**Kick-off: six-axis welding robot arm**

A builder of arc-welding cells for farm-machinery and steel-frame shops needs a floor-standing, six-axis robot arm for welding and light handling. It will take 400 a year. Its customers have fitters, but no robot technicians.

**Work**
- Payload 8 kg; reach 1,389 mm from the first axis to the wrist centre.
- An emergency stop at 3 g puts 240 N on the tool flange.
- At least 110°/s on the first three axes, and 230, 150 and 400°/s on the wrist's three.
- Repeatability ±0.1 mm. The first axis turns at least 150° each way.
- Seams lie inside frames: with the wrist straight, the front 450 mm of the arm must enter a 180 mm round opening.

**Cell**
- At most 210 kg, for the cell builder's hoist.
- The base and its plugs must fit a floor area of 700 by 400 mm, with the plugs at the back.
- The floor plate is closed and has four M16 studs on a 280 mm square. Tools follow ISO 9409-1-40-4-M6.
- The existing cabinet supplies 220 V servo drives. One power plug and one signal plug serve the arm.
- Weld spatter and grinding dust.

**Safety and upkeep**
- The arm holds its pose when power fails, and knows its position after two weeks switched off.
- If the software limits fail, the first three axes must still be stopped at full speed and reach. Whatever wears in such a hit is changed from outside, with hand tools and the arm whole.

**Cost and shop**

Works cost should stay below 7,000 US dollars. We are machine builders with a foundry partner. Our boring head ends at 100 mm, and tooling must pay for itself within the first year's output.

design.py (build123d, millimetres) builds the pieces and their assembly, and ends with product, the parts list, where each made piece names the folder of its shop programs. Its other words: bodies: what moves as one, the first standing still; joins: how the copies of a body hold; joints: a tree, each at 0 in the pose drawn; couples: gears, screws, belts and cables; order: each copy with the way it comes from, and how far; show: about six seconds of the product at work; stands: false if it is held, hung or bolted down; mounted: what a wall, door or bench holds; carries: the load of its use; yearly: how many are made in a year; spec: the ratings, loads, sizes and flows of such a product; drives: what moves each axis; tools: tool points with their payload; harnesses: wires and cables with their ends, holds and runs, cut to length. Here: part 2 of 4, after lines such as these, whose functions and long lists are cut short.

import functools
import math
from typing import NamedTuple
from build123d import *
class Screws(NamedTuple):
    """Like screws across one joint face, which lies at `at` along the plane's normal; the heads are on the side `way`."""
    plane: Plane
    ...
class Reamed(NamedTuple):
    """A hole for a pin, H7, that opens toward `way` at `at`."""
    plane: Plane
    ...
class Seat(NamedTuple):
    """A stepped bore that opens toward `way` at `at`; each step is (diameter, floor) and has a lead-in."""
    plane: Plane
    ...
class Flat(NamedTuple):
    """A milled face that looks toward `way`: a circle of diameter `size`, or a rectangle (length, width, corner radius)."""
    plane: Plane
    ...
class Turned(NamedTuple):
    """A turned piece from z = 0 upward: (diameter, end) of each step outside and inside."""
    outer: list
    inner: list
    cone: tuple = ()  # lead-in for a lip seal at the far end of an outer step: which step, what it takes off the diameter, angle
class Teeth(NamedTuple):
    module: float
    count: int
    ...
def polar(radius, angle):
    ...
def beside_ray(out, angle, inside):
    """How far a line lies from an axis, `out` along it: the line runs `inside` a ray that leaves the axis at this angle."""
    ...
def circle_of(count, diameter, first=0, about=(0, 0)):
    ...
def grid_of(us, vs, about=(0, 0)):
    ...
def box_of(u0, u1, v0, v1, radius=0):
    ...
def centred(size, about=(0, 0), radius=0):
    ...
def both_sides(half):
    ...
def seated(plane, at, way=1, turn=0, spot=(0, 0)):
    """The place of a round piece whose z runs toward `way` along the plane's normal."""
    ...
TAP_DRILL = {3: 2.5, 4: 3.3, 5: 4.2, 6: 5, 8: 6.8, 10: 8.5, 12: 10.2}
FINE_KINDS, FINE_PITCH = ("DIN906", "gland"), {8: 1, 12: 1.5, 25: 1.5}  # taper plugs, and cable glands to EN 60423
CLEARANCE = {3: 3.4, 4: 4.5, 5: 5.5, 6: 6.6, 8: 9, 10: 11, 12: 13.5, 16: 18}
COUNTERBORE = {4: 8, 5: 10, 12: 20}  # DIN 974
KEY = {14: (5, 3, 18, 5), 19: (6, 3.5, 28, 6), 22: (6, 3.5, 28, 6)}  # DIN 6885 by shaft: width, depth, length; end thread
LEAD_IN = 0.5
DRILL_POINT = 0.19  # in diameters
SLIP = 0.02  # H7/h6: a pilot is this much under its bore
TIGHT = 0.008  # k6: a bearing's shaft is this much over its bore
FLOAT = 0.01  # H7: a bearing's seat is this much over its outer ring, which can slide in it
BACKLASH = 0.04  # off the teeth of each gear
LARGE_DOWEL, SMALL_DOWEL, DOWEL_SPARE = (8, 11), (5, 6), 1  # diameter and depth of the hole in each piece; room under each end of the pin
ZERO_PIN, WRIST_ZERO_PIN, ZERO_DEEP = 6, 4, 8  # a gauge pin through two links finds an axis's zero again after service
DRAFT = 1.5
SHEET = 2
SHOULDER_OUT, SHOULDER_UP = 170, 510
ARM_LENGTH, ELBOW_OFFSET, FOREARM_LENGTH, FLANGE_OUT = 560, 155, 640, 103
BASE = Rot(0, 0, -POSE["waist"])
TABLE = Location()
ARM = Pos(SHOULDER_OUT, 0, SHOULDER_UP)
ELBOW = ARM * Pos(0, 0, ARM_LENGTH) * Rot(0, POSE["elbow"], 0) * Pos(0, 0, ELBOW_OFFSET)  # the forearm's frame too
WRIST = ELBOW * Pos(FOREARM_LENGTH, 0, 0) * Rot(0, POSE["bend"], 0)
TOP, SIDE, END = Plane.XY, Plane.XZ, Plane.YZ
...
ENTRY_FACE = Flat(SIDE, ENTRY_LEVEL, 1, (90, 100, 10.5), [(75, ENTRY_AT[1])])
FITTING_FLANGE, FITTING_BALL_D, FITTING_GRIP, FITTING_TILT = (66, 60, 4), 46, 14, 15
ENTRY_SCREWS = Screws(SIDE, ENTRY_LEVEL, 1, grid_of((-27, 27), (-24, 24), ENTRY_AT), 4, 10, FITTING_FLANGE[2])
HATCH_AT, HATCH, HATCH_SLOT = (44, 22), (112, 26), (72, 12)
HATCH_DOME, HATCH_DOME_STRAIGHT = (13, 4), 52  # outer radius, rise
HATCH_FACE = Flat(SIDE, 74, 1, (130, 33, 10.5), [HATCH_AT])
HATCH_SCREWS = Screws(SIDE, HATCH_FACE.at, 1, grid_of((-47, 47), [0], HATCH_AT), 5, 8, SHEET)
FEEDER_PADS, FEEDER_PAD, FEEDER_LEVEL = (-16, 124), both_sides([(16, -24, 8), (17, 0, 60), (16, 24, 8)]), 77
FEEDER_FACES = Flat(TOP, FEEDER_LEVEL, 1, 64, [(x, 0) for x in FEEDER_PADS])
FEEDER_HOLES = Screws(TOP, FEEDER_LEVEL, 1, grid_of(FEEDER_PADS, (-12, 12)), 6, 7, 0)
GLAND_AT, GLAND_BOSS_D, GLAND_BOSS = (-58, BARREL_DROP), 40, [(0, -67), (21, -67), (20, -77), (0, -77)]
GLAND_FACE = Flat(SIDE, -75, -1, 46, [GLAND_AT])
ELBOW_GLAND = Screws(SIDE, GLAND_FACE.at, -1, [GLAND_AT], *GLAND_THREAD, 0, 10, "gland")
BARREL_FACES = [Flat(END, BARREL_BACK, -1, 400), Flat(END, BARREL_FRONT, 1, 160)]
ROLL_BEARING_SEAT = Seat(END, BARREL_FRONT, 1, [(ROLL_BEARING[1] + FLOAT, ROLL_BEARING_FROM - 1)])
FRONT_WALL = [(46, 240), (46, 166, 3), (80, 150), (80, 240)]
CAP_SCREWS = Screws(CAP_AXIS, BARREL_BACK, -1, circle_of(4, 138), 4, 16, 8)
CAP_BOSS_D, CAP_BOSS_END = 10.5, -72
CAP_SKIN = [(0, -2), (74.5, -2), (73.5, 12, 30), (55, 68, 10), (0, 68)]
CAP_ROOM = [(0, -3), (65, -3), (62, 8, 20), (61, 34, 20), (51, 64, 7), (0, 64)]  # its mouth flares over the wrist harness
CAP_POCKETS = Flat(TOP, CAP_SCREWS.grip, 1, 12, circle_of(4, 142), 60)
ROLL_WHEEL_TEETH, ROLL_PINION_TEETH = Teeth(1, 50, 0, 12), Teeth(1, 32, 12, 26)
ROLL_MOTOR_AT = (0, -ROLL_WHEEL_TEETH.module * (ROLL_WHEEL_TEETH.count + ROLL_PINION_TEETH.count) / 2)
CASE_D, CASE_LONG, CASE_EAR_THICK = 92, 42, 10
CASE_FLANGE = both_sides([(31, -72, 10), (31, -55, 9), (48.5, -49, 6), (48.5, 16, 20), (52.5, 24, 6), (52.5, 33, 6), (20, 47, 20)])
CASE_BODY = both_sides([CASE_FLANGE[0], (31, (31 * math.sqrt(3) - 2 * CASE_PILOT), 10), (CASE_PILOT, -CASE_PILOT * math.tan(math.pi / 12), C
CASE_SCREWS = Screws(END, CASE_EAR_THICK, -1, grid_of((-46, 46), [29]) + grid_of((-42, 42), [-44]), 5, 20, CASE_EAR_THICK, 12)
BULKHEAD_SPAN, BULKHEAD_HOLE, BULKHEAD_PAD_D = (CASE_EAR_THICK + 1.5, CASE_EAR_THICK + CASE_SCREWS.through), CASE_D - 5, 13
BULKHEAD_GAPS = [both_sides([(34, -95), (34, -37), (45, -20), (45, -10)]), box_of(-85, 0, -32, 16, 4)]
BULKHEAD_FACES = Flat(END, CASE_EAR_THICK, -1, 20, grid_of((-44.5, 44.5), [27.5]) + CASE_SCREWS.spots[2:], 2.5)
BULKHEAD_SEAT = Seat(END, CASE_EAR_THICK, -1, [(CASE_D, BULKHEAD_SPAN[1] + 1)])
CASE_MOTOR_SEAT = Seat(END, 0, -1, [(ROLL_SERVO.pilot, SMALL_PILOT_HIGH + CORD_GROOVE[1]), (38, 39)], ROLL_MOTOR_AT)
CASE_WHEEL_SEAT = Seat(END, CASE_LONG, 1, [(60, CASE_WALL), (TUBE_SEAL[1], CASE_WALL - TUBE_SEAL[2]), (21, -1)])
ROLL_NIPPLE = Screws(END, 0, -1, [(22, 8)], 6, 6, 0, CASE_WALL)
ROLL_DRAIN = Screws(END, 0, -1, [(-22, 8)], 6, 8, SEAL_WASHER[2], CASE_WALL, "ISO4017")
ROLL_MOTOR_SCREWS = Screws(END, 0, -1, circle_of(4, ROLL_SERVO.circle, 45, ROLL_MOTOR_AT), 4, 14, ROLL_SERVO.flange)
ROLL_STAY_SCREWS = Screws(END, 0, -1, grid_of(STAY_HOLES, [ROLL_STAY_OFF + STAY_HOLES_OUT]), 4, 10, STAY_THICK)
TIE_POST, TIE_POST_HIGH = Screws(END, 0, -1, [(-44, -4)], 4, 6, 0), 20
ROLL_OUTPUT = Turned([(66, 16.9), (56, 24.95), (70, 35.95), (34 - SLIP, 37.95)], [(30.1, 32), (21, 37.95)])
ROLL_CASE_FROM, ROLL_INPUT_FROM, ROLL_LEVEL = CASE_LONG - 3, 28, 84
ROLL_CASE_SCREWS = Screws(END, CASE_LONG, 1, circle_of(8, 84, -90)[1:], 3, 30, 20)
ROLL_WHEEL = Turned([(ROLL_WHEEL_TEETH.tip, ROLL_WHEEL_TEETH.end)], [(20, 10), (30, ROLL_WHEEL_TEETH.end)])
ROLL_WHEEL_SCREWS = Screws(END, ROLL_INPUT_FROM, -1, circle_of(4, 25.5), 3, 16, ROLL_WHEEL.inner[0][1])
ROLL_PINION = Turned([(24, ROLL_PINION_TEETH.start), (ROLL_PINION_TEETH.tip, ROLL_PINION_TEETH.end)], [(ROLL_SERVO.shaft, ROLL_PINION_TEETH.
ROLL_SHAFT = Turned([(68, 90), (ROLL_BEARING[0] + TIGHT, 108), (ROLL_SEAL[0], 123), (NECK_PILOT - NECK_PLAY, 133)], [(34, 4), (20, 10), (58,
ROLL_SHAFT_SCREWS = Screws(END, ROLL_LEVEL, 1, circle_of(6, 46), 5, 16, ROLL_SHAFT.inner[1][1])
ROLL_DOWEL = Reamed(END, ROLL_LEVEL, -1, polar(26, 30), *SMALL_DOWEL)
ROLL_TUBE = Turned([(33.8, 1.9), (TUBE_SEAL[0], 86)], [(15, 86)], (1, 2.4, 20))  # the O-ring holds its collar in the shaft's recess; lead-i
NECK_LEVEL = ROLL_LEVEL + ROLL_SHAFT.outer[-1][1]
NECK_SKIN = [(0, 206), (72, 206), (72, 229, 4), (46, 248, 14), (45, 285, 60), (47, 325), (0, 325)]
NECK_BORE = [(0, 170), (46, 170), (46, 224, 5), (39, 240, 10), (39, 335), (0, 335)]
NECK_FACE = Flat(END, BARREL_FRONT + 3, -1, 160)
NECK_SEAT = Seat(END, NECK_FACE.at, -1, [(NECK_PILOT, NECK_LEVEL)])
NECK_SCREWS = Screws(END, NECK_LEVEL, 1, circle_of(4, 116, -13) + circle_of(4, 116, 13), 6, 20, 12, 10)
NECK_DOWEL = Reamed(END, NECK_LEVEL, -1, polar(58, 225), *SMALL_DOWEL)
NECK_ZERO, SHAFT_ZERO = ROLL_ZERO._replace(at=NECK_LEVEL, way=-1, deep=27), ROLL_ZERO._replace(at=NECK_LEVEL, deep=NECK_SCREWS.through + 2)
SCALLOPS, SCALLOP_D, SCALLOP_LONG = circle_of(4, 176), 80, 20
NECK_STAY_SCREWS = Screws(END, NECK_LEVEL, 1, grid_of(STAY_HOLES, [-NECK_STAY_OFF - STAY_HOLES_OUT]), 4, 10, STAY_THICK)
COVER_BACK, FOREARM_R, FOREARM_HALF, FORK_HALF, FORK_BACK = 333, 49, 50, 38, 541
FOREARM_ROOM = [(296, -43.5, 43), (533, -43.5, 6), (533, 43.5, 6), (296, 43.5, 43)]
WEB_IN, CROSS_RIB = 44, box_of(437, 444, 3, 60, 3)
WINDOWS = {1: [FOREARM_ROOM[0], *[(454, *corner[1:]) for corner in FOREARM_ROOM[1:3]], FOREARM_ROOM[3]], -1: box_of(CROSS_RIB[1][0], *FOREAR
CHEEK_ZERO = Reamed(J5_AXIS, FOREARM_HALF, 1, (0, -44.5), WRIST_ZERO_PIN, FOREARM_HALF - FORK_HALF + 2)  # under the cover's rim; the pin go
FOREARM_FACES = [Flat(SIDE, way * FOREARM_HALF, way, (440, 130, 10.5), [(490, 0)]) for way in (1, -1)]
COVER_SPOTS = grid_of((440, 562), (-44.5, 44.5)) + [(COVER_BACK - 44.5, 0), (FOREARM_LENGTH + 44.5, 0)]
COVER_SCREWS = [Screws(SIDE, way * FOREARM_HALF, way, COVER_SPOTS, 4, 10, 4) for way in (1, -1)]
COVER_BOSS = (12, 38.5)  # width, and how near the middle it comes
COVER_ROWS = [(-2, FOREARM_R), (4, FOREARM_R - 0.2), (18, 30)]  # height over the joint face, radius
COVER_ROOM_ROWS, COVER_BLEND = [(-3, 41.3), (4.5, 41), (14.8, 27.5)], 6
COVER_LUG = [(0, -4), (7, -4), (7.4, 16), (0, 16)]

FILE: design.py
COVER_POCKETS = Flat(TOP, COVER_SCREWS[0].grip, 1, COUNTERBORE[4], [(x - FOREARM_LENGTH, z) for x, z in COVER_SPOTS], 20)
CHEEK_SEATS = [Seat(J5_AXIS, way * FOREARM_HALF, way, [(80.5, way * 44), (64, way * (FORK_HALF - 1))]) for way in (1, -1)]
CHEEK_SCREWS = [Screws(J5_AXIS, way * 44, way, circle_of(6, 72, 30), 3, 12, 6, 6) for way in (1, -1)]  # the cover's front lug stands between two heads

# Belt drives, HTD 3M: the flange's on the right (way 1), the bend's on the left (way -1)
BELT_PITCH, BELT_WIDE, BELT_THICK, BELT_FROM, BELT_LONG = 3, 6, 1.2, 55, {1: 558, -1: 384}
PULLEY_TEETH, PULLEY_GROOVE, PULLEY_FLARE, PULLEY_ROOT, PULLEY_FROM, PULLEY_SCREW_UP = 24, 2, 12, 9.85, 53, 5.75
PULLEY = Turned([(28, 1.5), (22.16, 10)], [(8, 10)])
WRIST_MOTOR_X = {way: FOREARM_LENGTH - (long - PULLEY_TEETH * BELT_PITCH) / 2 for way, long in BELT_LONG.items()}
PLATE_LEVEL, PLATE_THICK, PLATE_BEND, PLATE, PLATE_SLOT = 38, 4, 2, box_of(-32, 32, -41, 41, 4), 8.5
PLATE_SLOTS, PLATE_WASHER = grid_of((-16, 16), (-36, 36)), (4.3, 9, 0.8)  # an ISO 7089 washer bridges each slot
TAB_SPAN, TAB_HIGH, JACK_UP, JACK_TIP, JACK_LONG = (15, 29), 19, 10, 49, 20
PLATE_BOSS, PLATE_BOSS_IN = (11, 31.5), 24  # width, and how near the middle it comes; its inner end
JACK_POST = (JACK_TIP, JACK_TIP + 9, 17, 46)
PLATE_FACES = [Flat(SIDE, way * PLATE_LEVEL, way, (74, 85, 5.5), [(x, 0)], 16) for way, x in WRIST_MOTOR_X.items()]
PLATE_SCREWS = [Screws(SIDE, way * PLATE_LEVEL, way, [(x + u, v) for u, v in PLATE_SLOTS], 4, 12, PLATE_THICK + PLATE_WASHER[2]) for way, x in WRIST_MOTOR_X.items()]
WRIST_MOTOR_SCREWS = Screws(TOP, 0, -1, circle_of(4, WRIST_SERVO.circle, 45), 4, 10, WRIST_SERVO.flange, PLATE_THICK)

# ================================================================ wrist
BEND_UNIT = "flat strain wave reducer size 17, 100:1, 16 N m (37 at peak), sealed, with crossed roller bearing and input shaft"
BEND_LEVEL = -24
BEND_CASE = Turned([(64 - SLIP, 17), (80, 23)], [(44.1, 3), (52.1, 15), (22.1, 21), (8.2, 23)])
BEND_OUTPUT = Turned([(44 - SLIP, 6.05), (52, 17.95)], [(0, 11.95), (22.1, 17.95)])
BEND_INPUT = Turned([(22, 11.95), (8 - SLIP, 27)], [(0, 27)])
BEND_CASE_FROM, BEND_INPUT_FROM = 3, 12
WRIST_HALF, NOSE_LEVEL = 36, 50
WRIST_BARREL = [(0, -38), (40, -38), (40, 38), (0, 38)]
WRIST_NOSE = [(0, 0), (35, 0), (37, 30), (37, NOSE_LEVEL + 2), (0, NOSE_LEVEL + 2)]
BEND_WALL = 8.5  # between the bend reducer and the mitre room; the dowel's hole ends in it
WRIST_CORE_D, WRIST_CORE_END = 32, BEND_LEVEL + BEND_WALL + 3
WRIST_FACES = [Flat(SIDE, way * WRIST_HALF, way, 130) for way in (1, -1)] + [Flat(END, NOSE_LEVEL, 1, 90)]
TRUNNION_PILOT, TRUNNION_RING_UP = 38, 3.5
TRUNNION_SEAT = Seat(SIDE, WRIST_HALF, 1, [(56, 30), (TRUNNION_PILOT, BEND_LEVEL + BEND_WALL)])
BEND_SEAT = Seat(SIDE, -WRIST_HALF, -1, [(66, BEND_LEVEL - 2), (44, BEND_LEVEL)])
SLEEVE_SEAT = Seat(END, NOSE_LEVEL, 1, [(44, 46), (32, 8)])
BEND_OUTPUT_SCREWS = Screws(SIDE, BEND_LEVEL, 1, circle_of(6, 27, 30), 4, 16, BEND_WALL)
BEND_DOWEL, BEND_OUTPUT_RING = Reamed(SIDE, BEND_LEVEL, -1, (-13.5, 0), *SMALL_DOWEL), (36, 0, -1)
WRIST_NIPPLE = Screws(TOP, -WRIST_BARREL[1][0], -1, [(0, 0)], 6, 6, 0, passage=23)
WRIST_DRAIN = WRIST_NIPPLE._replace(at=-WRIST_NIPPLE.at, way=1, size=8, length=8, kind="DIN906")
WRIST_ZERO = Reamed(SIDE, WRIST_HALF, 1, (-CHEEK_ZERO.spot[1], 0), WRIST_ZERO_PIN, ZERO_DEEP)
SMALL_BEARING, SIDE_BEARING = (8, 16, 5), (25, 37, 7)  # 688 and 6805; the bend reducer locates the wrist, and the side bearing floats
CROSS_SEAL, BEND_SEAL = (8, 14, 4), (30, 37, 4)
SMALL_SEAT = SMALL_BEARING[1] + FLOAT
MITRE_BEARINGS, SIDE_BEARING_FROM = (21, 47), 44  # from the wrist's centre
TRUNNION = Turned([(TRUNNION_PILOT - SLIP, 9), (55, 13), (BEND_SEAL[0], 23), (SIDE_BEARING[0] + TIGHT, 30.5)], [(SMALL_SEAT, 5), (11, 21), (CROSS_SEAL[1], 26), (SMALL_SEAT, 30.5)], (2, 2.5, 30))  # lead-in to DIN 3760
TRUNNION_SCREWS = Screws(SIDE, TRUNNION_SEAT.steps[0][1], 1, circle_of(4, 47, 45), 3, 12, 4)
CARRIER, CARRIER_FROM = Turned([(64 - SLIP, 6), (80, 12), (46, 15)], [(SIDE_BEARING[1] + FLOAT, 13.5), (33, 15)]), FORK_HALF  # its shoulder keeps the side bearing from walking out toward the belt
SLEEVE = Turned([(32 - SLIP, 25), (43.6, 29), (38 - SLIP, 30.8)], [(SMALL_SEAT, 5), (14, 26), (SMALL_SEAT, 30.8)])
MITRE, MITRE_FRONT, MITRE_ROOT = Teeth(1, 20, 0, 0), 6.5, 1.2  # front face from the apex; dedendum in modules
MITRE_HUB, MITRE_SCREW_UP, MITRE_SCREW = (17, 20), 16, (4, 4)  # a shim behind each hub sets the mesh
MITRE_SHIM = (8.1, 10, MITRE_BEARINGS[0] - MITRE_HUB[1])
MITRE_SHAFT, MITRE_SHAFT_FROM = Turned([(8 - SLIP, 12), (SMALL_BEARING[0] + TIGHT, 44), (8 - SLIP, 55)], [(0, 55)]), 8
MITRE_FLATS = [(0, 11), (45, 55)]
CLIP, CLIP_FROM, CLIP_GROOVE = (6, 12, 0.7), MITRE_BEARINGS[1] + SMALL_BEARING[2], 0.75  # DIN 6799
FLANGE_UNIT = "strain wave reducer size 14, 50:1, 7 N m, with crossed roller bearing"
FLANGE_CASE, FLANGE_CASE_RING = Turned([(73, 8), (57, 35)], [(38, 3), (34, 15), (48.1, 30), (44.1, 35)]), (50, 0, -1)
FLANGE_OUTPUT = Turned([(48, 14.9), (44, 20.45), (42 - SLIP, 22.95)], [(30.1, 9), (0, 22.95)])
FLANGE_INPUT = Turned([(16, 11.5), (30, 20)], [(8, 10), (0, 20)])
FLANGE_INPUT_FROM, FLANGE_LEVEL = 54, 88
FLANGE_CASE_SCREWS = Screws(END, NOSE_LEVEL, 1, circle_of(6, 65, 30), 4, 16, 8)
TOOL_FLANGE = Turned([(56, 11), (50, 17)], [(42, 2), (8, 6.5), (25, 17)])  # ISO 9409-1-40-4-M6; the recess is 6.5 deep over the screw heads
TOOL_FLANGE_FROM = FLANGE_OUT - TOOL_FLANGE.outer[-1][1]
TOOL_FLANGE_SCREWS = Screws(END, FLANGE_LEVEL, 1, circle_of(6, 17), 4, 12, 4.5)
FLANGE_DOWEL = Reamed(END, FLANGE_LEVEL, -1, (0, -17), *SMALL_DOWEL)
TICK, TICK_D, TICK_LONG = (0, -28.3), 2, 6  # a notch along flange and reducer case marks the flange's zero
TOOL_HOLES = Screws(END, FLANGE_OUT, 1, circle_of(4, 40, 45), 6, 6, 0)
TOOL_DOWEL = Reamed(END, FLANGE_OUT, 1, (0, 20), 6, 7)

# ================================================================ places in each link's frame
AT_WAIST_GEAR = seated(TOP, WAIST_LEVEL)
AT_WAIST_INPUT = seated(WAIST_LINE, WAIST_LEVEL + WAIST_GEAR.input_from)
AT_CENTRE_GEAR = seated(WAIST_LINE, CENTRE_GEAR_LEVEL)
AT_WAIST_MOTOR = seated(TOP, DECK, -1, WAIST_MOTOR_ANGLE - 90, WAIST_MOTOR_AT)
AT_WAIST_ROTOR = AT_WAIST_MOTOR * Rot(0, 0, 180 / PINION_TEETH.count)
AT_SHOULDER_GEAR = seated(J2_AXIS, SHOULDER_LEVEL, -1, 180)
AT_SHOULDER_OUTPUT = seated(SIDE, SHOULDER_LEVEL, -1)
AT_SHOULDER_MOTOR = seated(J2_AXIS, SHOULDER_MOTOR_LEVEL, 1, 180)
AT_ELBOW_GEAR = seated(J3_AXIS, ELBOW_LEVEL, -1, 180)
AT_ELBOW_OUTPUT = seated(J3_IN_ARM, ELBOW_LEVEL, -1)
AT_ELBOW_MOTOR = seated(J3_AXIS, ELBOW_MOTOR_LEVEL, 1, 180)
AT_CAP = seated(CAP_AXIS, BARREL_BACK, -1)
AT_ROLL_MOTOR = seated(END, 0, 1, 180, ROLL_MOTOR_AT)
AT_ROLL_CASE = seated(END, ROLL_CASE_FROM)
AT_ROLL_OUTPUT = seated(END, ROLL_LEVEL - ROLL_OUTPUT.outer[2][1])
AT_ROLL_INPUT = seated(END, ROLL_INPUT_FROM)
AT_ROLL_WHEEL = seated(END, ROLL_INPUT_FROM - ROLL_WHEEL_SCREWS.grip)
AT_ROLL_SHAFT = seated(END, ROLL_LEVEL)
AT_PLATE = {way: seated(SIDE, way * PLATE_LEVEL, way, 0, (x, 0)) for way, x in WRIST_MOTOR_X.items()}
AT_WRIST_MOTOR = {way: place * Rot(0, 0, 180) for way, place in AT_PLATE.items()}
AT_JACK = [place * Pos(JACK_TIP - JACK_LONG, sum(TAB_SPAN) / 2, JACK_UP) * Rot(0, -90, 0) for place in AT_PLATE.values()]
AT_PULLEY = [ELBOW * place * Pos(0, 0, PULLEY_FROM - PLATE_LEVEL) for place in AT_WRIST_MOTOR.values()]
AT_PULLEY += [frame * seated(plane, way * (PULLEY_FROM + PULLEY.outer[-1][1]), -way) for frame, plane, way in ((WRIST, SIDE, 1), (ELBOW, J5_AXIS, -1))]
AT_BEND_CASE = seated(J5_AXIS, BEND_LEVEL - BEND_CASE_FROM, -1)
AT_BEND_OUTPUT = seated(SIDE, BEND_LEVEL, -1)
AT_CARRIER = seated(J5_AXIS, CARRIER_FROM)
AT_TRUNNION = seated(SIDE, MITRE_BEARINGS[0])
AT_MITRE = [seated(END, 0, 1, 180 / MITRE.count), seated(SIDE, 0)]
AT_FLANGE_INPUT = WRIST * AT_MITRE[0] * Pos(0, 0, FLANGE_INPUT_FROM)
AT_FLANGE_CASE = seated(END, NOSE_LEVEL)
AT_FLANGE_OUTPUT = seated(END, FLANGE_LEVEL - FLANGE_OUTPUT.outer[-1][1])
AT_TOOL_FLANGE = seated(END, TOOL_FLANGE_FROM)
AT_PANEL = seated(END, PANEL_FRONT)
AT_POWER_INLET, AT_SIGNAL_INLET = (seated(END, PANEL_FRONT, -1, 0, spot) for spot in (POWER_INLET, SIGNAL_INLET))
AT_FITTING = seated(SIDE, ENTRY_LEVEL, spot=ENTRY_AT)
IN_FITTING = Pos(0, 0, FITTING_FLANGE[2] + FITTING_GRIP / 2) * Rot(0, FITTING_TILT, 0)
AT_HOLDER = [seated(SIDE, BOX_HOLDER_FACE.at, 1, BOX_HOLDER_TILT, BOX_HOLDER_AT)] + [ARM * AT_BRACKET[end] * ON_RAMP[end] for end in BRACKETS]
AT_P_CLIP = [frame * seated(SIDE, s.at + s.grip - P_CLIP_TAB, 1, turn, s.spots[0]) for frame, s, turn in ((TABLE, BOX_CLIP_SCREW, BOX_CLIP_TILT), *[(ARM, s, 90) for s in ARM_CLIP_SCREWS.values()])]
AT_DOG = [ELBOW * seated(J3_AXIS, DOG_FLOOR, spot=spot) for spot in DOGS]
AT_HOOD = seated(TOP, DECK)
AT_ZERO_PLATE = seated(TOP, ZERO_FACE.at, 1, -90, ZERO_FACE.spots[0])
AT_ROLL_STAY = ELBOW * seated(END, 0, -1, 90, (0, ROLL_STAY_OFF))
AT_STAY = [BASE * seated(TOP, STAY_RECESS.at - STAY_THICK, 1, 180, (-BASE_STAY_OFF, 0)), ELBOW * seated(END, NECK_LEVEL, 1, -90, (0, -NECK_STAY_OFF))]
# One dowel clocks each link on what drives it, and backs up the screws' friction; it is pressed in with its lands along the circle
LARGE_DOWELS = [(BASE, WAIST_DOWEL), *[(ARM, hole) for hole in HUB_DOWELS]]
SMALL_DOWELS = [(ELBOW, ROLL_DOWEL.mate), (ELBOW, NECK_DOWEL), (WRIST, BEND_DOWEL.mate), (WRIST, FLANGE_DOWEL.mate)]
# Each axis: its servo, its place in the product, and which way its plugs point
MOTORS = {"waist": (WAIST_SERVO, AT_WAIST_MOTOR, 0), "shoulder": (SHOULDER_SERVO, AT_SHOULDER_MOTOR, 0), "elbow": (ELBOW_SERVO, ELBOW * AT_ELBOW_MOTOR, 180),
          "roll": (ROLL_SERVO, ELBOW * AT_ROLL_MOTOR, 180), "bend": (WRIST_SERVO, ELBOW * AT_WRIST_MOTOR[-1], 180), "flange": (WRIST_SERVO, ELBOW * AT_WRIST_MOTOR[1], 0)}


# ================================================================ features
CUT = Mode.SUBTRACT


def corners(points):
    """Each corner as one point, or as start, middle and end of the arc that rounds it."""
    turns = []
    for before, corner, after in zip(points[-1:] + points, points, points[1:] + points):
        at, radius = Vector(*corner[:2]), sum(corner[2:])
        a, b = ((Vector(*p[:2]) - at).normalized() for p in (before, after))
        half = math.radians(a.get_angle(b)) / 2
        turns.append([at + a * radius / math.tan(half), at + (a + b).normalized() * (radius / math.sin(half) - radius), at + b * radius / math.tan(half)] if radius else [at])
    return turns


def outline(plane, points):
    """A sketch through corners (u, v); a third number rounds that corner."""
    turns = corners(points)
    with BuildSketch(plane) as sketch:
        with BuildLine():
            for before, turn in zip(turns[-1:] + turns, turns):
                if (turn[0] - before[-1]).length > 1e-6:
                    Line(before[-1], turn[0])
                if len(turn) == 3:
                    ThreePointArc(*turn)
        make_face()
    return sketch.sketch


def slab(plane, points, start, end, mode=Mode.ADD):
    extrude(outline(plane.offset(start), points), end - start, dir=plane.z_dir, mode=mode)


def pad(plane, points, start, end, edge=0, draft=DRAFT):
    """A drafted block that narrows from start to end, where its edges are rounded."""
    way = plane.z_dir * math.copysign(1, end - start)
    face = outline(plane.offset(start), points).face()
    with BuildPart() as block:
        extrude(face if face.normal_at().dot(way) > 0 else -face, abs(end - start), taper=draft)
        if edge:
            fillet(block.faces().sort_by(Axis((0, 0, 0), way))[-1].edges(), edge)
    return block.part


def blend(part, radius):
    """Fillets the edges that the last feature made."""
    fillet(part.edges(Select.NEW), radius)


def ring(plane, profile, mode=Mode.ADD, spot=(0, 0)):
    """Revolves (radius, level) corners about the plane's normal."""
    centre = plane.from_local_coords(spot)
    revolve(outline(Plane(centre, plane.x_dir, -plane.y_dir), profile), Axis(centre, plane.z_dir), mode=mode)


def pins(plane, spots, diameter, start, end, mode=Mode.ADD):
    with BuildSketch(plane.offset(start)) as sketch:
        with Locations(*spots):
            Circle(diameter / 2)
    extrude(sketch.sketch, end - start, dir=plane.z_dir, mode=mode)


def hexagon(flats, start, end, mode=Mode.ADD):
    slab(TOP, circle_of(6, flats / math.cos(math.pi / 6)), start, end, mode)


def milled(*flats):
    for flat in flats:
        if isinstance(flat.size, tuple):
            for spot in flat.spots:
                slab(flat.plane, centred(flat.size, spot, flat.size[2]), flat.at, flat.at + flat.way * flat.high, CUT)
        else:
            pins(flat.plane, flat.spots, flat.size, flat.at, flat.at + flat.way * flat.high, CUT)


def bored(*seats):
    for seat in seats:
        mouth = seat.at
        profile = [(0, mouth)]
        for diameter, floor in seat.steps:
            profile += [(diameter / 2 + LEAD_IN, mouth), (diameter / 2, mouth - seat.way * LEAD_IN), (diameter / 2, floor)]
            mouth = floor
        ring(seat.plane, profile + [(0, mouth)], CUT, seat.spot)


def tap_drill(s):
    return s.size - s.pitch if s.kind in FINE_KINDS else TAP_DRILL[s.size]


def reamed(*holes):
    for hole in holes:
        r, floor = hole.size / 2, hole.at - hole.way * hole.deep
        ring(hole.plane, [(0, hole.at), (r, hole.at), (r, floor), (0, floor - hole.way * DRILL_POINT * hole.size)], CUT, hole.spot)


def tapped(*sets):
    for s in sets:
        pins(s.plane, s.spots, s.size, s.at, s.at - s.way * s.thread, CUT)
        if not s.through:
            pins(s.plane, s.spots, tap_drill(s), s.at, s.at - s.way * s.drilled, CUT)


def cleared(*sets):
    for s in sets:
        pins(s.plane, s.spots, CLEARANCE[s.size], s.at, s.at + s.way * s.grip, CUT)


def counterbored(s, top):
    cleared(s)
    pins(s.plane, s.spots, COUNTERBORE[s.size], s.at + s.way * s.grip, top, CUT)


def contour(steps, side, lead=LEAD_IN, cone=()):
    """(radius, z) corners of a turned outside (side 1) or bore (side -1), each proud edge chamfered."""
    points, start = [], 0
    for k, (diameter, end) in enumerate(steps):
        r = diameter / 2
        first, last = (diameter and (n in (-1, len(steps)) or side * (diameter - steps[n][0]) > 0) for n in (k - 1, k + 1))
        fall, angle = (cone[1] / 2, cone[2]) if k in cone[:1] else (lead, 45)
        points += [(r - side * lead, start), (r, start + lead)] if first else [(r, start)]
        points += [(r, end - fall / math.tan(math.radians(angle))), (r - side * fall, end)] if last else [(r, end)]
        start = end
    return points


def lathed(shape):
    ring(TOP, contour(shape.outer, 1, cone=shape.cone) + contour(shape.inner, -1)[::-1])


def gap_flank(module, count, root, tip, steps=4):
    """Points up one involute flank of a tooth gap that lies about +x; pressure angle 20 degrees."""
    pitch, pressure = module * count / 2, math.radians(20)
    base = pitch * math.cos(pressure)
    involute = lambda angle: math.tan(angle) - angle
    half = lambda r: (math.pi * module / 2 + BACKLASH) / (2 * pitch) - involute(pressure) + involute(math.acos(min(base / r, 1)))
    low = max(base, root)
    radii = [root] * (root < base) + [low + (tip - low) * k / steps for k in range(steps + 1)]
    return [polar(r, math.degrees(half(r))) for r in radii]


def gap_sketch(plane, flank, steps=4):
    other = [(u, -v) for u, v in flank]
    with BuildSketch(plane) as sketch:
        with BuildLine():
            Spline(*flank[-steps - 1:])
            Spline(*other[-steps - 1:])
            Polyline(*flank[:-steps][::-1], *other[:-steps])
            Line(flank[-1], other[-1])
        make_face()
    return sketch.sketch


def hobbed(teeth):
    """Cuts the gaps; a tooth stands on +x."""
    pitch = teeth.module * teeth.count / 2
    gap = gap_sketch(TOP, gap_flank(teeth.module, teeth.count, pitch - 1.25 * teeth.module, pitch + 1.15 * teeth.module))
    with BuildSketch(TOP.offset(teeth.start)) as gaps:
        with PolarLocations(0, teeth.count, 180 / teeth.count):
            add(gap)
    extrude(gaps.sketch, teeth.end - teeth.start, mode=CUT)

def oval(z, x0, x1, y0, y1, fullness):
    """A level section between an ellipse (fullness 2) and a rectangle."""
    bulge = lambda t: math.copysign(abs(t) ** (2 / fullness), t)
    with BuildSketch(TOP.offset(z)) as sketch:
        with BuildLine():
            Spline(*[((x0 + x1 + (x1 - x0) * bulge(u)) / 2, (y0 + y1 + (y1 - y0) * bulge(v)) / 2) for u, v in circle_of(24, 2, 187.5)], periodic=True)
        make_face()
    return sketch.sketch


def disc(plane, at, diameter):
    with BuildSketch(plane.offset(at[2])) as sketch:
        with Locations(Pos(*at[:2]) * Rot(0, 0, -90)):
            Circle(diameter / 2)
    return sketch.sketch


def stadium(plane, back, front, radius):
    with BuildSketch(plane) as sketch:
        with Locations(((back + front) / 2, 0)):
            SlotCenterToCenter(front - back, 2 * radius)
    return sketch.sketch


# ================================================================ castings: skin (with machining stock), cored room, finished piece
@functools.cache
def base_skin():
    with BuildPart() as skin:
        ring(TOP, BASE_SKIN)
        sole = BASE_SKIN[0][1]
        with BuildPart(mode=Mode.PRIVATE) as box:
            add(pad(TOP, BOX_SKIN, sole, BOX_TOP, 6, 1.1))
            pins(TOP, [(0, 0)], DRUM_WALL_D, sole, BOX_TOP, CUT)
        add(box.part)
        blend(skin, 5)
        foot = pad(TOP, FOOT, sole, FOOT_HIGH + 2, 4, 3)
        with PolarLocations(0, 4, 45):
            add(foot)
        add(pad(TOP, ZERO_BLOCK, BOX_TOP - 5, ZERO_BLOCK_TOP, 2))
    return skin.part


@functools.cache
def base_room():
    with BuildPart() as room:
        slab(END, BOX_ROOM, *BOX_ROOM_SPAN)
        pins(TOP, [(0, 0)], 2 * BASE_SKIN[1][0], 0, BOX_TOP, CUT)
        ring(TOP, BASE_ROOM)
        slab(END, BOX_WAY, *BOX_WAY_SPAN)
        slab(END, BOX_WINDOW, BOX_BACK - 30, BOX_ROOM_SPAN[0] + 1)
        slab(END, WAIST_STOP_BED, *WAIST_STOP_BED_SPAN, CUT)
        slab(END, DRAIN_RIB, *DRAIN_RIB_SPAN, CUT)
    return room.part


def make_base():
    with BuildPart() as base:
        add(base_skin())
        add(base_room(), mode=CUT)
        milled(BASE_SOLE, BASE_BACK, FOOT_FACES, BASE_PAD, BASE_UNDER, STAY_RECESS, WAIST_STOP_CHANNEL, ZERO_FACE)
        bored(BASE_SEAT)
        cleared(ANCHORS, WAIST_OUTPUT_SCREWS)
        tapped(PANEL_SCREWS, BASE_STAY_SCREWS, BASE_EARTH, WAIST_DRAIN, WAIST_STOP_SCREWS, ZERO_PLATE_SCREWS)
        reamed(WAIST_DOWEL, BASE_ZERO, *SOLE_DOWELS)
        pins(TOP, [GREASE_WAY], GREASE_WAY_D, WAIST_LEVEL, WAIST_DRAIN.spots[0][1], CUT)
    return base.part


@functools.cache
def turntable_skin():
    with BuildPart() as skin:
        loft([oval(*row) for row in TABLE_ROWS])
        slab(SIDE, MOTOR_WELL, -200, 200, CUT)
        fillet(skin.edges(Select.NEW).filter_by_position(Axis.Z, 0, TABLE_ROWS[-1][0] - 1), 6)
        ring(Plane(seated(J2_AXIS, 0, 1, 90)), SHOULDER_SKIN)
        blend(skin, 14)
        ring(TOP, TABLE_RIM)
        blend(skin, 6)
        slab(SIDE, LEDGE, RIB_OUT, 200, CUT)
        slab(SIDE, box_of(0, SHOULDER_OUT, RIB_TOP, SHOULDER_UP), SHOULDER_FACE, 200, CUT)
        add(pad(SIDE, RIGHT_RIB, RIB_IN, RIB_OUT, 3))
        ring(J2_AXIS, HUB_RELIEF, CUT)
        add(pad(SIDE, LIP_RELIEF, RIB_OUT, SHOULDER_FACE), mode=CUT)
        ring(J2_AXIS, MOTOR_RELIEF, CUT)
        with BuildPart():
            add(pad(SIDE, LEFT_RIB, *LEFT_RIB_SPAN, 3))
            for spot, root in zip(EYES.spots, EYE_ROOTS):
                loft([disc(TOP, root, 10), *[disc(TOP, (*spot, z), EYE_BOSS_D) for z in (EYE_BOSS_FROM, EYE_LEVEL + 3)]], ruled=True)
            slab(TOP, EYE_WEB, EYE_BOSS_FROM + 1, EYE_LEVEL - 3)
            add(pad(SIDE, CABLE_BOX, LID_LEVEL + 3, RIB_OUT - 4, draft=-DRAFT))
            slab(WAIST_LINE, DECK_PAD, DECK - 10, DECK + 3)
            pins(TOP, [(0, 0)], HOOD_PAD_D, DECK - 10, DECK + 3)
            for face in PORT_FACES:
                pins(face.plane, face.spots, PORT_PAD_D, DECK - 10, DECK + 3)
    return skin.part


@functools.cache
def turntable_room():
    with BuildPart() as room:
        w = NECK_WALL
        loft([oval(z, x0 + w, x1 - w - 2, y0 + w, y1 - w - 4, n) for z, x0, x1, y0, y1, n in TABLE_ROWS])
        slab(SIDE, NECK_ROOM, *NECK_ROOM_SPAN, Mode.INTERSECT)
        pins(TOP, [(0, 0)], CAVITY_ROOF_D, TABLE_UNDER, DECK - 9, CUT)
        ring(TOP, SKIRT_ROOM)
        pins(TOP, [WAIST_MOTOR_AT], PINION_BOSS_D, PINION_BOSS_FROM, DECK, CUT)
        pins(TOP, WAIST_MOTOR_SCREWS.spots, 2.5 * WAIST_SERVO.screw, DECK - 22, DECK, CUT)
        slab(TOP, STRIKER_PAD, TABLE_UNDER, STRIKER_PAD_TOP, CUT)
        ring(J2_AXIS, TRACK_WALL, CUT)
        slab(STOP_PLANE, STOP_BOSS, *STOP_BOSS_SPAN, CUT)
        ring(TOP, WAIST_ROOM)
        ring(J2_AXIS, SHOULDER_ROOM)
        slab(SIDE, CABLE_BOX_ROOM, BOX_FLOOR, LID_LEVEL + 30)
        pins(Plane(AT_HOLDER[0] * END.location), [(0, HOLDER_AXIS)], CONDUIT_D + 7, 10, 62)
        pins(SIDE, BOX_CLIP_FACE.spots, BOX_CLIP_BOSS_D, BOX_FLOOR, BOX_CLIP_FACE.at + 2, CUT)
    return room.part


def make_turntable():
    with BuildPart() as table:
        add(turntable_skin())
        add(turntable_room(), mode=CUT)
        milled(WAIST_FACE, STRIKER_POCKET, *DECK_FACES, *PORT_FACES, EYE_FACES, SHOULDER_MOTOR_FACE, STOP_WINDOW, STOP_POCKET, LID_FACE, BOX_HOLDER_FACE, BOX_CLIP_FACE, GROMMET_FACE)
        bored(WAIST_SEAT, CENTRE_BEARING_SEAT, WAIST_MOTOR_SEAT, WAIST_SEAL_SEAT, SHOULDER_SEAT, SHOULDER_MOTOR_SEAT)
        pins(SIDE, GROMMET_FACE.spots, GROMMET.outer[1][0], RIB_IN - 1, GROMMET_FACE.at, CUT)
        reamed(TABLE_ZERO, SHOULDER_ZERO)
        tapped(WAIST_CASE_SCREWS, STRIKER_SCREWS, WAIST_MOTOR_SCREWS, HOOD_SCREWS, WAIST_NIPPLE, WAIST_VENT, EYES)
        tapped(SHOULDER_CASE_SCREWS, SHOULDER_MOTOR_SCREWS, SHOULDER_DRAIN, SHOULDER_STOP_SCREWS, LID_SCREWS, BOX_HOLDER_SCREWS, BOX_CLIP_SCREW)
    return table.part


@functools.cache
def waist_hood_skin():
    with BuildPart() as skin:
        ring(TOP, WAIST_HOOD_SKIN)
        (_, under), (_, over) = WAIST_HOOD_SKIN[3:5]
        add(pad(WAIST_LINE, HOOD_FLAT, over + 3, under), mode=CUT)
        for angle in HOOD_EAR_ANGLES:
            add(pad(TOP.rotated((0, 0, angle)), HOOD_EAR, under, over))
    return skin.part


def make_waist_hood():
    spigot, end, out = HOOD_SPIGOT[0] / 2, -HOOD_SPIGOT[1], HOOD_EAR[1][0] + 2
    with BuildPart() as hood:
        add(waist_hood_skin())
        ring(TOP, WAIST_HOOD_ROOM, CUT)
        ring(TOP, [(0, end), (spigot - LEAD_IN, end), (spigot, end + LEAD_IN), (spigot, 0), (out, 0), (out, HOOD_SCREWS.grip),
                   (HOOD_COLLAR_D / 2, HOOD_SCREWS.grip), (HOOD_COLLAR_D / 2, HOOD_TOP), (0, HOOD_TOP)], Mode.INTERSECT)
        ring_groove(WAIST_SEAL[1], -HOOD_RING_DOWN)
        bored(HOOD_MOUTH)
        cleared(HOOD_SCREWS.on(AT_HOOD))
        tapped(WAIST_GLAND.on(AT_HOOD))
    return hood.part


def arm_outline(plane, low, waist, high):
    """Two hubs, joined by flanks that run out of them without a corner."""
    leave, meet = 18, -9
    start, (x, z) = polar(low, leave), polar(high, meet)
    with BuildSketch(plane) as sketch:
        with BuildLine():
            flank = Line(*grid_of([waist], ARM_STRAIGHT))
            Spline(start, flank @ 0, tangents=[polar(1, 90 + leave), flank % 0])
            Spline(flank @ 1, (x, ARM_LENGTH + z), tangents=[flank % 1, polar(1, 90 + meet)])
            mirror(about=Plane.YZ)
            ThreePointArc(start, (0, -low), (-start[0], start[1]))
            ThreePointArc((x, ARM_LENGTH + z), (0, ARM_LENGTH + high), (-x, ARM_LENGTH + z))
        make_face()
    return sketch.sketch


@functools.cache
def lower_arm_skin():
    with BuildPart() as skin:
        extrude(arm_outline(SIDE, *ARM_OUTLINE), ARM_FACE + 20)
        for profile, crown, edge in zip((ARM_BACK, ARM_FRONT), ARM_CROWNS, ARM_EDGES):
            loft([outline(END.offset(100 * side), [(y + crown * abs(side), *rest) for y, *rest in profile]) for side in (-1, 0, 1)], mode=CUT)
            blend(skin, edge)
        ring(SIDE, SHOULDER_HUB)
        ring(J3_IN_ARM, ELBOW_HUB)
        add(pad(END, ZERO_LUG, *ZERO_LUG_SPAN, 1.5))
        with BuildPart():
            slab(SIDE, CREST, SHOULDER_HUB[0][1], CREST_LEVEL)
            slab(TOP, both_sides([(CREST_TIP + 4, 0), (CREST_TIP + 4, 4 - CREST_LEVEL), (0, 1 - CREST_LEVEL)]), -CREST_TIP, CREST_TIP, Mode.INTERSECT)
        for way in (1, -1):
            add(pad(END, STOP_RIB, 0, way * STOP_RIB_HALF))
    return skin.part


@functools.cache
def lower_arm_room():
    with BuildPart() as room:
        extrude(arm_outline(SIDE, *ARM_POCKET), ARM_FACE + 30)
        slab(END, ARM_FLOOR, -100, 100, CUT)
        blend(room, 4)
        ring(SIDE, SHOULDER_WALL, CUT)
        ring(J3_IN_ARM, ELBOW_WALL, CUT)
        pins(SIDE, ARM_COVER_SCREWS.spots, ARM_BOSS_D, 0, ARM_FACE + 10, CUT)
        slab(SIDE, ARM_ROOF, ARM_ROOF_UNDER, ARM_FACE + 10, CUT)
        pins(SIDE, BRACKET_FACES.spots, HAND_HOLE_D, ARM_ROOF_UNDER, ARM_FACE + 10)
        pins(SIDE, BRACKET_FACES.spots, BRACKET_PAD_D, 0, BRACKET_FACES.at + 2, CUT)
    return room.part


def make_lower_arm():
    with BuildPart() as arm:
        add(lower_arm_skin())
        add(lower_arm_room(), mode=CUT)
        milled(*HUB_FACES, *HUB_FLOORS, ARM_COVER_FACE, BRACKET_FACES)
        bored(*HUB_SEATS)
        reamed(*HUB_DOWELS, *ARM_ZEROS)
        cleared(SHOULDER_OUTPUT_SCREWS, ELBOW_OUTPUT_SCREWS)
        tapped(*HUB_NIPPLES, ARM_COVER_SCREWS, *BRACKET_SCREWS.values(), *ARM_CLIP_SCREWS.values(), ARM_EARTH)
    return arm.part


def barrel(rows):
    loft([disc(END, (0, z, x), 2 * radius) for x, z, radius in rows], ruled=True)


def wedge(plane, rows):
    loft([outline(plane.offset(level), box_of(*sizes)) for level, *sizes in rows])


@functools.cache
def elbow_housing_skin():
    with BuildPart() as skin:
        wedge(TOP, GUSSET_ROWS)
        barrel(BARREL_ROWS)
        blend(skin, 10)
        ring(J3_AXIS, ELBOW_SKIN)
        wedge(SIDE, GUARD_ROWS)
        blend(skin, 6)
        fillet(skin.faces().sort_by(Axis.Y)[0].edges(), 4)
        for x in FEEDER_PADS:
            add(pad(TOP.shift_origin((x, 0, 0)), FEEDER_PAD, 40, FEEDER_LEVEL + 2))
            blend(skin, 4)
        with BuildPart():
            add(pad(SIDE, ENTRY_BOX, 0, ENTRY_LEVEL + 2))
            add(pad(SIDE, centred((HATCH[0] + 4, HATCH[1] + 4), HATCH_AT, HATCH[1] / 2 + 1), 30, HATCH_FACE.at + 2))
            for spot in DOGS:
                ring(J3_AXIS, DOG_BOSS, spot=spot)
            add(pad(J3_AXIS, ELBOW_MOTOR_PAD, 4, ELBOW_MOTOR_LEVEL - 3))
            add(pad(J3_AXIS, DRAIN_BOSS, 0, DRAIN_BOSS_OUT, 1.5))
            ring(SIDE, GLAND_BOSS, spot=GLAND_AT)
    return skin.part


@functools.cache
def elbow_housing_room():
    with BuildPart() as room:
        (back, *first), *rest = [(x, z, radius - BARREL_WALL) for x, z, radius in BARREL_ROWS]
        barrel([(back - 35, *first), *rest])
        pins(END, [(0, 0)], 2 * FRONT_WALL[0][0] + 2, BARREL_FRONT, FRONT_WALL[0][1])
        wedge(TOP, GUSSET_ROOM)
        ring(END, FRONT_WALL, CUT)
        with BuildSketch(END.offset(BULKHEAD_SPAN[0])) as bulkhead:
            Circle(100)
            Circle(BULKHEAD_HOLE / 2, mode=CUT)
            for gap in BULKHEAD_GAPS:
                add(outline(TOP, gap), mode=CUT)
        extrude(bulkhead.sketch, BULKHEAD_SPAN[1] - BULKHEAD_SPAN[0], mode=CUT)
        pins(END, CASE_SCREWS.spots, BULKHEAD_PAD_D, CASE_EAR_THICK - 2, BULKHEAD_SPAN[1], CUT)
        pins(CAP_AXIS, CAP_SCREWS.spots, CAP_BOSS_D, back, CAP_BOSS_END, CUT)
        pins(SIDE, [GLAND_AT], GLAND_BOSS_D, GLAND_FACE.at + ELBOW_GLAND.through, GLAND_FACE.at, CUT)
        slab(SIDE, ENTRY_ROOM, 30, ENTRY_LEVEL + 25)
        slab(TOP, ENTRY_RAMP, *ENTRY_RAMP_SPAN)
        for boss, spot in zip((INNER_DOG_BOSS, DOG_BOSS), DOGS):
            ring(J3_AXIS, boss, CUT, spot)
        slab(SIDE, centred(HATCH_SLOT, HATCH_AT, HATCH_SLOT[1] / 2 - 1), 56, HATCH_FACE.at + 12)
        ring(J3_AXIS, ELBOW_ROOM)
    return room.part

def make_elbow_housing():
    with BuildPart() as housing:
        add(elbow_housing_skin())
        add(elbow_housing_room(), mode=CUT)
        milled(*BARREL_FACES, BULKHEAD_FACES, ELBOW_MOTOR_FACE, DOG_FACES, ENTRY_FACE, HATCH_FACE, FEEDER_FACES, GLAND_FACE)
        bored(ELBOW_SEAT, ELBOW_MOTOR_SEAT, ROLL_BEARING_SEAT, BULKHEAD_SEAT, *DOG_SEATS)
        reamed(ELBOW_ZERO, ROLL_ZERO)
        tapped(ELBOW_CASE_SCREWS, ELBOW_MOTOR_SCREWS, ELBOW_DRAIN, ENTRY_SCREWS, HATCH_SCREWS, FEEDER_HOLES, CAP_SCREWS, CASE_SCREWS, *DOG_SCREWS, ELBOW_GLAND)
        pins(END, ELBOW_DRAIN.spots, TAP_DRILL[6], BARREL_BACK, BARREL_BACK + DRAIN_DEEP, CUT)
    return housing.part


@functools.cache
def rear_cap_casting():
    with BuildPart() as casting:
        ring(TOP, CAP_SKIN)
        ring(TOP, CAP_ROOM, CUT)
    return casting.part


def make_rear_cap():
    with BuildPart() as cap:
        add(rear_cap_casting())
        milled(Flat(TOP, 0, -1, 170), CAP_POCKETS)
        cleared(CAP_SCREWS.on(AT_CAP))
    return cap.part


@functools.cache
def forearm_skin():
    with BuildPart() as skin:
        extrude(stadium(SIDE, COVER_BACK, FOREARM_LENGTH, FOREARM_R + 1), FOREARM_HALF + 2, both=True, taper=1.1)
        ring(END, NECK_SKIN)
        blend(skin, 4)
    return skin.part


@functools.cache
def forearm_room():
    with BuildPart() as room:
        out = FOREARM_HALF + 20
        slab(SIDE, FOREARM_ROOM, -WEB_IN, WEB_IN)
        for way, window in WINDOWS.items():
            slab(SIDE, window, way * WEB_IN, way * out)
        slab(TOP, CROSS_RIB, -out, out, CUT)
        ring(END, NECK_BORE)
        for up in (1, -1):
            x = COVER_SPOTS[0][0]
            slab(SIDE, box_of(x - COVER_BOSS[0] / 2, x + COVER_BOSS[0] / 2, up * COVER_BOSS[1], up * 60, 4), -out, out, CUT)
            for way, x in WRIST_MOTOR_X.items():
                for u in (x + PLATE_SLOTS[0][0], x - PLATE_SLOTS[0][0]):
                    slab(SIDE, box_of(u - PLATE_BOSS[0] / 2, u + PLATE_BOSS[0] / 2, up * PLATE_BOSS[1], up * 60, 4), way * PLATE_BOSS_IN, way * (PLATE_LEVEL + 2), CUT)
        x = WRIST_MOTOR_X[1]
        slab(SIDE, box_of(x + JACK_POST[0], x + JACK_POST[1], *JACK_POST[2:], 2), PLATE_LEVEL + 2, out, CUT)
        slab(TOP, box_of(FORK_BACK, FOREARM_LENGTH + 80, -FORK_HALF, FORK_HALF, 6), -out, out)
        pins(J5_AXIS, [(0, 0)], CHEEK_SEATS[0].steps[1][0] - 5, -out, out)
    return room.part


def make_forearm():
    with BuildPart() as forearm:
        add(forearm_skin())
        add(forearm_room(), mode=CUT)
        milled(NECK_FACE, *FOREARM_FACES, *PLATE_FACES)
        bored(NECK_SEAT, *CHEEK_SEATS)
        reamed(NECK_DOWEL, NECK_ZERO, CHEEK_ZERO)
        seat = NECK_LEVEL + NECK_SCREWS.grip
        pins(END, SCALLOPS, SCALLOP_D, seat, seat + SCALLOP_LONG, CUT)
        cleared(NECK_SCREWS)
        tapped(*COVER_SCREWS, *CHEEK_SCREWS, *PLATE_SCREWS)
    return forearm.part


def cover_body(rows, blend):
    with BuildPart() as body:
        (z0, r0), (z1, r1), (z2, r2) = rows
        half = [(r0, z0), (r1, z1, blend), (r2, z2, blend)]
        for x in (0, COVER_BACK - FOREARM_LENGTH):
            revolve(outline(END.offset(x), [(0, z0), *half, (0, z2)]), Axis((x, 0, 0), (0, 0, 1 if x else -1)), 180)
        slab(END, both_sides(half), COVER_BACK - FOREARM_LENGTH, 0)
    return body.part


@functools.cache
def side_cover_room():
    with BuildPart() as room:
        add(cover_body(COVER_ROOM_ROWS, COVER_BLEND - 2))
        for spot in COVER_POCKETS.spots:
            ring(TOP, COVER_LUG, CUT, spot)
    return room.part


def make_side_cover():
    with BuildPart() as cover:
        add(cover_body(COVER_ROWS, COVER_BLEND))
        add(side_cover_room(), mode=CUT)
        milled(Flat(TOP, 0, -1, 800), COVER_POCKETS)
        pins(TOP, COVER_POCKETS.spots, CLEARANCE[4], 0, COVER_POCKETS.at, CUT)
    return cover.part


@functools.cache
def wrist_body_skin():
    with BuildPart() as skin:
        ring(SIDE.rotated((0, 180, 0)), WRIST_BARREL)
        ring(END, WRIST_NOSE)
    return skin.part


@functools.cache
def wrist_body_room():
    with BuildPart() as room:
        pins(SIDE, [(0, 0)], WRIST_CORE_D, WRIST_CORE_END, WRIST_HALF + 30)
        pins(END, [(0, 0)], SLEEVE_SEAT.steps[1][0] - 6, 0, NOSE_LEVEL + 30)
    return room.part


def make_wrist_body():
    with BuildPart() as wrist:
        add(wrist_body_skin())
        add(wrist_body_room(), mode=CUT)
        milled(*WRIST_FACES)
        bored(TRUNNION_SEAT, BEND_SEAT, SLEEVE_SEAT)
        cleared(BEND_OUTPUT_SCREWS)
        tapped(TRUNNION_SCREWS, FLANGE_CASE_SCREWS, WRIST_NIPPLE, WRIST_DRAIN)
        reamed(BEND_DOWEL, WRIST_ZERO)
    return wrist.part


# ================================================================ milled and turned pieces
def make_gear_case():
    with BuildPart() as case:
        slab(END, CASE_BODY, 0, CASE_LONG)
        slab(END, CASE_FLANGE, 0, CASE_EAR_THICK)
        bored(CASE_MOTOR_SEAT, CASE_WHEEL_SEAT)
        cleared(CASE_SCREWS)
        tapped(ROLL_MOTOR_SCREWS, ROLL_STAY_SCREWS, ROLL_CASE_SCREWS, TIE_POST, ROLL_NIPPLE, ROLL_DRAIN)
    return case.part


def make_waist_striker():
    with BuildPart() as striker:
        slab(TOP, STRIKER, STRIKER_UNDER, STRIKER_TOP)
        slab(TOP, STRIKER_NOSE, STRIKER_TIP, STRIKER_UNDER)
        fillet(striker.faces().filter_by(Axis.Z).sort_by(Axis.Z)[1].inner_wires()[0].edges(), STOP_ROOT)
        cleared(STRIKER_SCREWS)
    return striker.part


def make_waist_stop():
    with BuildPart() as stop:
        slab(END, WAIST_STOP, *WAIST_STOP_SPAN)
        counterbored(WAIST_STOP_SCREWS, BOX_TOP)
        tapped(WAIST_PAD_SCREWS[0])
    return stop.part


def make_waist_stop_pad():
    half = WAIST_PAD[0] / 2
    rise = beside_ray(half, WAIST_PAD_SLOPE, 0)
    with BuildPart() as buffer:
        slab(SIDE, [(-half, 0), (half, 0), (half, WAIST_PAD_THICK + rise), (-half, WAIST_PAD_THICK - rise)], -WAIST_PAD[1] / 2, WAIST_PAD[1] / 2)
        counterbored(WAIST_PAD_SCREWS[0].on(AT_WAIST_PAD[0]), WAIST_PAD_THICK + rise)
    return buffer.part


def make_shoulder_stop():
    with BuildPart() as stop:
        slab(TOP, centred(STOP_FOOT, *STOP_POCKET.spots, STOP_FOOT[2]), *STOP_LEVELS[:2])
        slab(TOP, STOP_HEAD, *STOP_LEVELS[1:])
        cleared(SHOULDER_STOP_SCREWS.on(STOP_PLANE.location))
        tapped(*[s.on(STOP_PLANE.location) for s in SHOULDER_PAD_SCREWS])
    return stop.part


def make_shoulder_stop_pad():
    with BuildPart() as buffer:
        slab(TOP, centred(SHOULDER_PAD), 0, SHOULDER_PAD_THICK)
        counterbored(SHOULDER_PAD_SCREWS[0].on(AT_SHOULDER_PAD[0]), SHOULDER_PAD_THICK)
    return buffer.part


def face_groove(bore, level, way):
    wide, deep = CORD_GROOVE
    inside = (bore + CORD - wide) / 2
    ring(TOP, box_of(inside, inside + wide, level, level - way * deep), CUT)


def turned_piece(shape, clear=(), tap=(), ream=(), groove=None):
    with BuildPart() as piece:
        lathed(shape)
        cleared(*clear)
        tapped(*tap)
        reamed(*ream)
        if groove:
            face_groove(*groove)
    return piece.part


def keyway_top(shaft):
    wide, deep, *_ = KEY[shaft]
    return shaft / 2 - deep + wide + 0.3


def keywayed(shaft, start, end):
    wide = KEY[shaft][0]
    slab(TOP, box_of(0, keyway_top(shaft), -wide / 2, wide / 2), start, end, CUT)


def pinion(shape, teeth):
    with BuildPart() as gear:
        lathed(shape)
        hobbed(teeth)
        keywayed(shape.inner[0][0], 0, teeth.end)
    return gear.part


def make_waist_pinion():
    return pinion(WAIST_PINION, PINION_TEETH)


def make_roll_pinion():
    return pinion(ROLL_PINION, ROLL_PINION_TEETH)


def make_centre_gear():
    with BuildPart() as gear:
        lathed(CENTRE_GEAR)
        cleared(CENTRE_GEAR_SCREWS.on(AT_CENTRE_GEAR))
        hobbed(CENTRE_TEETH)
    return gear.part


def make_roll_wheel():
    with BuildPart() as gear:
        lathed(ROLL_WHEEL)
        cleared(ROLL_WHEEL_SCREWS.on(AT_ROLL_WHEEL))
        hobbed(ROLL_WHEEL_TEETH)
    return gear.part


def make_roll_shaft():
    return turned_piece(ROLL_SHAFT, [ROLL_SHAFT_SCREWS.on(AT_ROLL_SHAFT)], [s.on(AT_ROLL_SHAFT) for s in (NECK_SCREWS, NECK_STAY_SCREWS)],
                        [hole.on(AT_ROLL_SHAFT) for hole in (ROLL_DOWEL, NECK_DOWEL.mate, SHAFT_ZERO)])


def ring_groove(bore, z):
    ring(TOP, box_of(bore / 2 - CORD_GROOVE[1], bore, z - CORD_GROOVE[0] / 2, z + CORD_GROOVE[0] / 2), CUT)


def make_waist_guard_tube():
    with BuildPart() as tube:
        lathed(WAIST_TUBE)
        ring_groove(TUBE_SEAT, TUBE_RING_UP)
    return tube.part


def make_roll_guard_tube():
    return turned_piece(ROLL_TUBE)


def make_stop_dog():
    return turned_piece(STOP_DOG)


def make_stop_buffer():
    return make_washer(BUFFER_BORE, BUFFER_D, BUFFER_LONG)


def make_trunnion():
    with BuildPart() as trunnion:
        lathed(TRUNNION)
        ring_groove(TRUNNION_PILOT, TRUNNION_RING_UP)
        cleared(TRUNNION_SCREWS.on(AT_TRUNNION))
    return trunnion.part


def make_bearing_carrier():
    return turned_piece(CARRIER, [CHEEK_SCREWS[0].on(AT_CARRIER)])


def make_bearing_sleeve():
    return turned_piece(SLEEVE)


def make_tool_flange():
    with BuildPart() as flange:
        lathed(TOOL_FLANGE)
        cleared(TOOL_FLANGE_SCREWS.on(AT_TOOL_FLANGE))
        tapped(TOOL_HOLES.on(AT_TOOL_FLANGE))
        reamed(TOOL_DOWEL.on(AT_TOOL_FLANGE), FLANGE_DOWEL.on(AT_TOOL_FLANGE))
        pins(TOP, [TICK], TICK_D, 0, TICK_LONG, CUT)
    return flange.part


def flatted(start, end):
    slab(TOP, box_of(SHAFT_FLAT, 5, -4, 4), start, end, CUT)


def make_mitre_shaft():
    (end, start), (seat, groove), (_, long) = MITRE_SHAFT.outer
    with BuildPart() as shaft:
        lathed(Turned([(end, long)], MITRE_SHAFT.inner))
        pins(TOP, [(0, 0)], seat, start, groove)
        ring(TOP, box_of(CLIP[0] / 2, CLIP[1] / 2, groove, groove + CLIP_GROOVE), CUT)
        for flat in MITRE_FLATS:
            flatted(*flat)
    return shaft.part


# ================================================================ sheet pieces
def make_connector_plate():
    with BuildPart() as plate:
        slab(TOP, PANEL, 0, PANEL_THICK)
        slab(TOP, centred(INLET_CUT, POWER_INLET, 2), 0, PANEL_THICK, CUT)
        pins(TOP, [SIGNAL_INLET], SIGNAL_CUT, 0, PANEL_THICK, CUT)
        cleared(PANEL_SCREWS.on(AT_PANEL))
        tapped(*[s.on(AT_PANEL) for s in (INLET_SCREWS, EARTH_SCREW, SPACERS)])
    return plate.part


def make_connector_gasket():
    with BuildPart() as gasket:
        slab(TOP, PANEL, 0, GASKET)
        slab(TOP, BOX_WINDOW, 0, GASKET, CUT)
        pins(TOP, PANEL_SCREWS.spots, CLEARANCE[PANEL_SCREWS.size], 0, GASKET, CUT)
    return gasket.part


def make_zero_plate():
    with BuildPart() as plate:
        slab(TOP, ZERO_PLATE, 0, SHEET)
        cleared(ZERO_PLATE_SCREWS.on(AT_ZERO_PLATE))
    return plate.part


def make_cable_box_lid():
    with BuildPart() as lid:
        slab(TOP, [(u, v - DECK, r) for u, v, r in CABLE_BOX], 0, SHEET)
        pins(TOP, [(u, v - DECK) for u, v in LID_SCREWS.spots], CLEARANCE[LID_SCREWS.size], 0, SHEET, CUT)
    return lid.part


def make_arm_cover():
    with BuildPart() as cover:
        slab(TOP, both_sides(ARM_COVER), 0, SHEET)
        pins(TOP, ARM_COVER_SCREWS.spots, CLEARANCE[ARM_COVER_SCREWS.size], 0, SHEET, CUT)
    return cover.part


def hatch_dome(level):
    """The bulge of the hatch's underside (level 0) or top (level SHEET)."""
    (radius, rise), half = HATCH_DOME, HATCH_DOME_STRAIGHT / 2
    r = radius - SHEET + level
    with BuildPart() as dome:
        ring(END, [(0, -half - r), (r, -half - r, r), (r, half + r, r), (0, half + r)], spot=(0, SHEET + rise - radius))
        split(bisect_by=TOP.offset(level))
    return dome.part


def make_elbow_hatch():
    with BuildPart() as hatch:
        with BuildSketch():
            SlotOverall(*HATCH)
        extrude(amount=SHEET)
        add(hatch_dome(SHEET))
        add(hatch_dome(0), mode=CUT)
        cleared(HATCH_SCREWS.on(seated(SIDE, HATCH_FACE.at, spot=HATCH_AT)))
    return hatch.part


def stay(leg):
    t, r = STAY_THICK, STAY_BEND
    with BuildPart() as angle:
        slab(SIDE, [(0, 0, r + t), (STAY_FOOT, 0), (STAY_FOOT, t), (t, t, r), (t, leg), (0, leg)], -STAY_WIDE / 2, STAY_WIDE / 2)
        pins(TOP, grid_of([STAY_HOLES_OUT], STAY_HOLES), CLEARANCE[4], 0, t, CUT)
        for spot in grid_of(STAY_HOLES, [leg - TIE_DOWN]):
            slab(END, centred(TIE_SLOT, spot), 0, t, CUT)
    return angle.part


def make_cable_stay():
    return stay(SHORT_STAY)


def make_roll_cable_stay():
    return stay(ROLL_STAY)

def conduit_bracket(end):
    b, t = BRACKETS[end], BRACKET_THICK
    (run, rise), (back, up) = polar(BRACKET_RAMP, b.slope), polar(t, 90 + b.slope)
    ramp = [(b.flat, 0, 2 * t), (b.flat + run, rise), (b.flat + run + back, rise + up), (b.flat - t * math.tan(math.radians(b.slope / 2)), t, t)]
    with BuildPart() as bracket:
        slab(SIDE, [(-BRACKET_TAIL, 0), *ramp, (-BRACKET_TAIL, t)], -b.span[1], -b.span[0])
        cleared(*[s[end].on(AT_BRACKET[end]) for s in (BRACKET_SCREWS, ARM_CLIP_SCREWS)])
        tapped(RAMP_SCREWS[end])
    return bracket.part


def make_lower_conduit_bracket():
    return conduit_bracket("Lower")


def make_upper_conduit_bracket():
    return conduit_bracket("Upper")
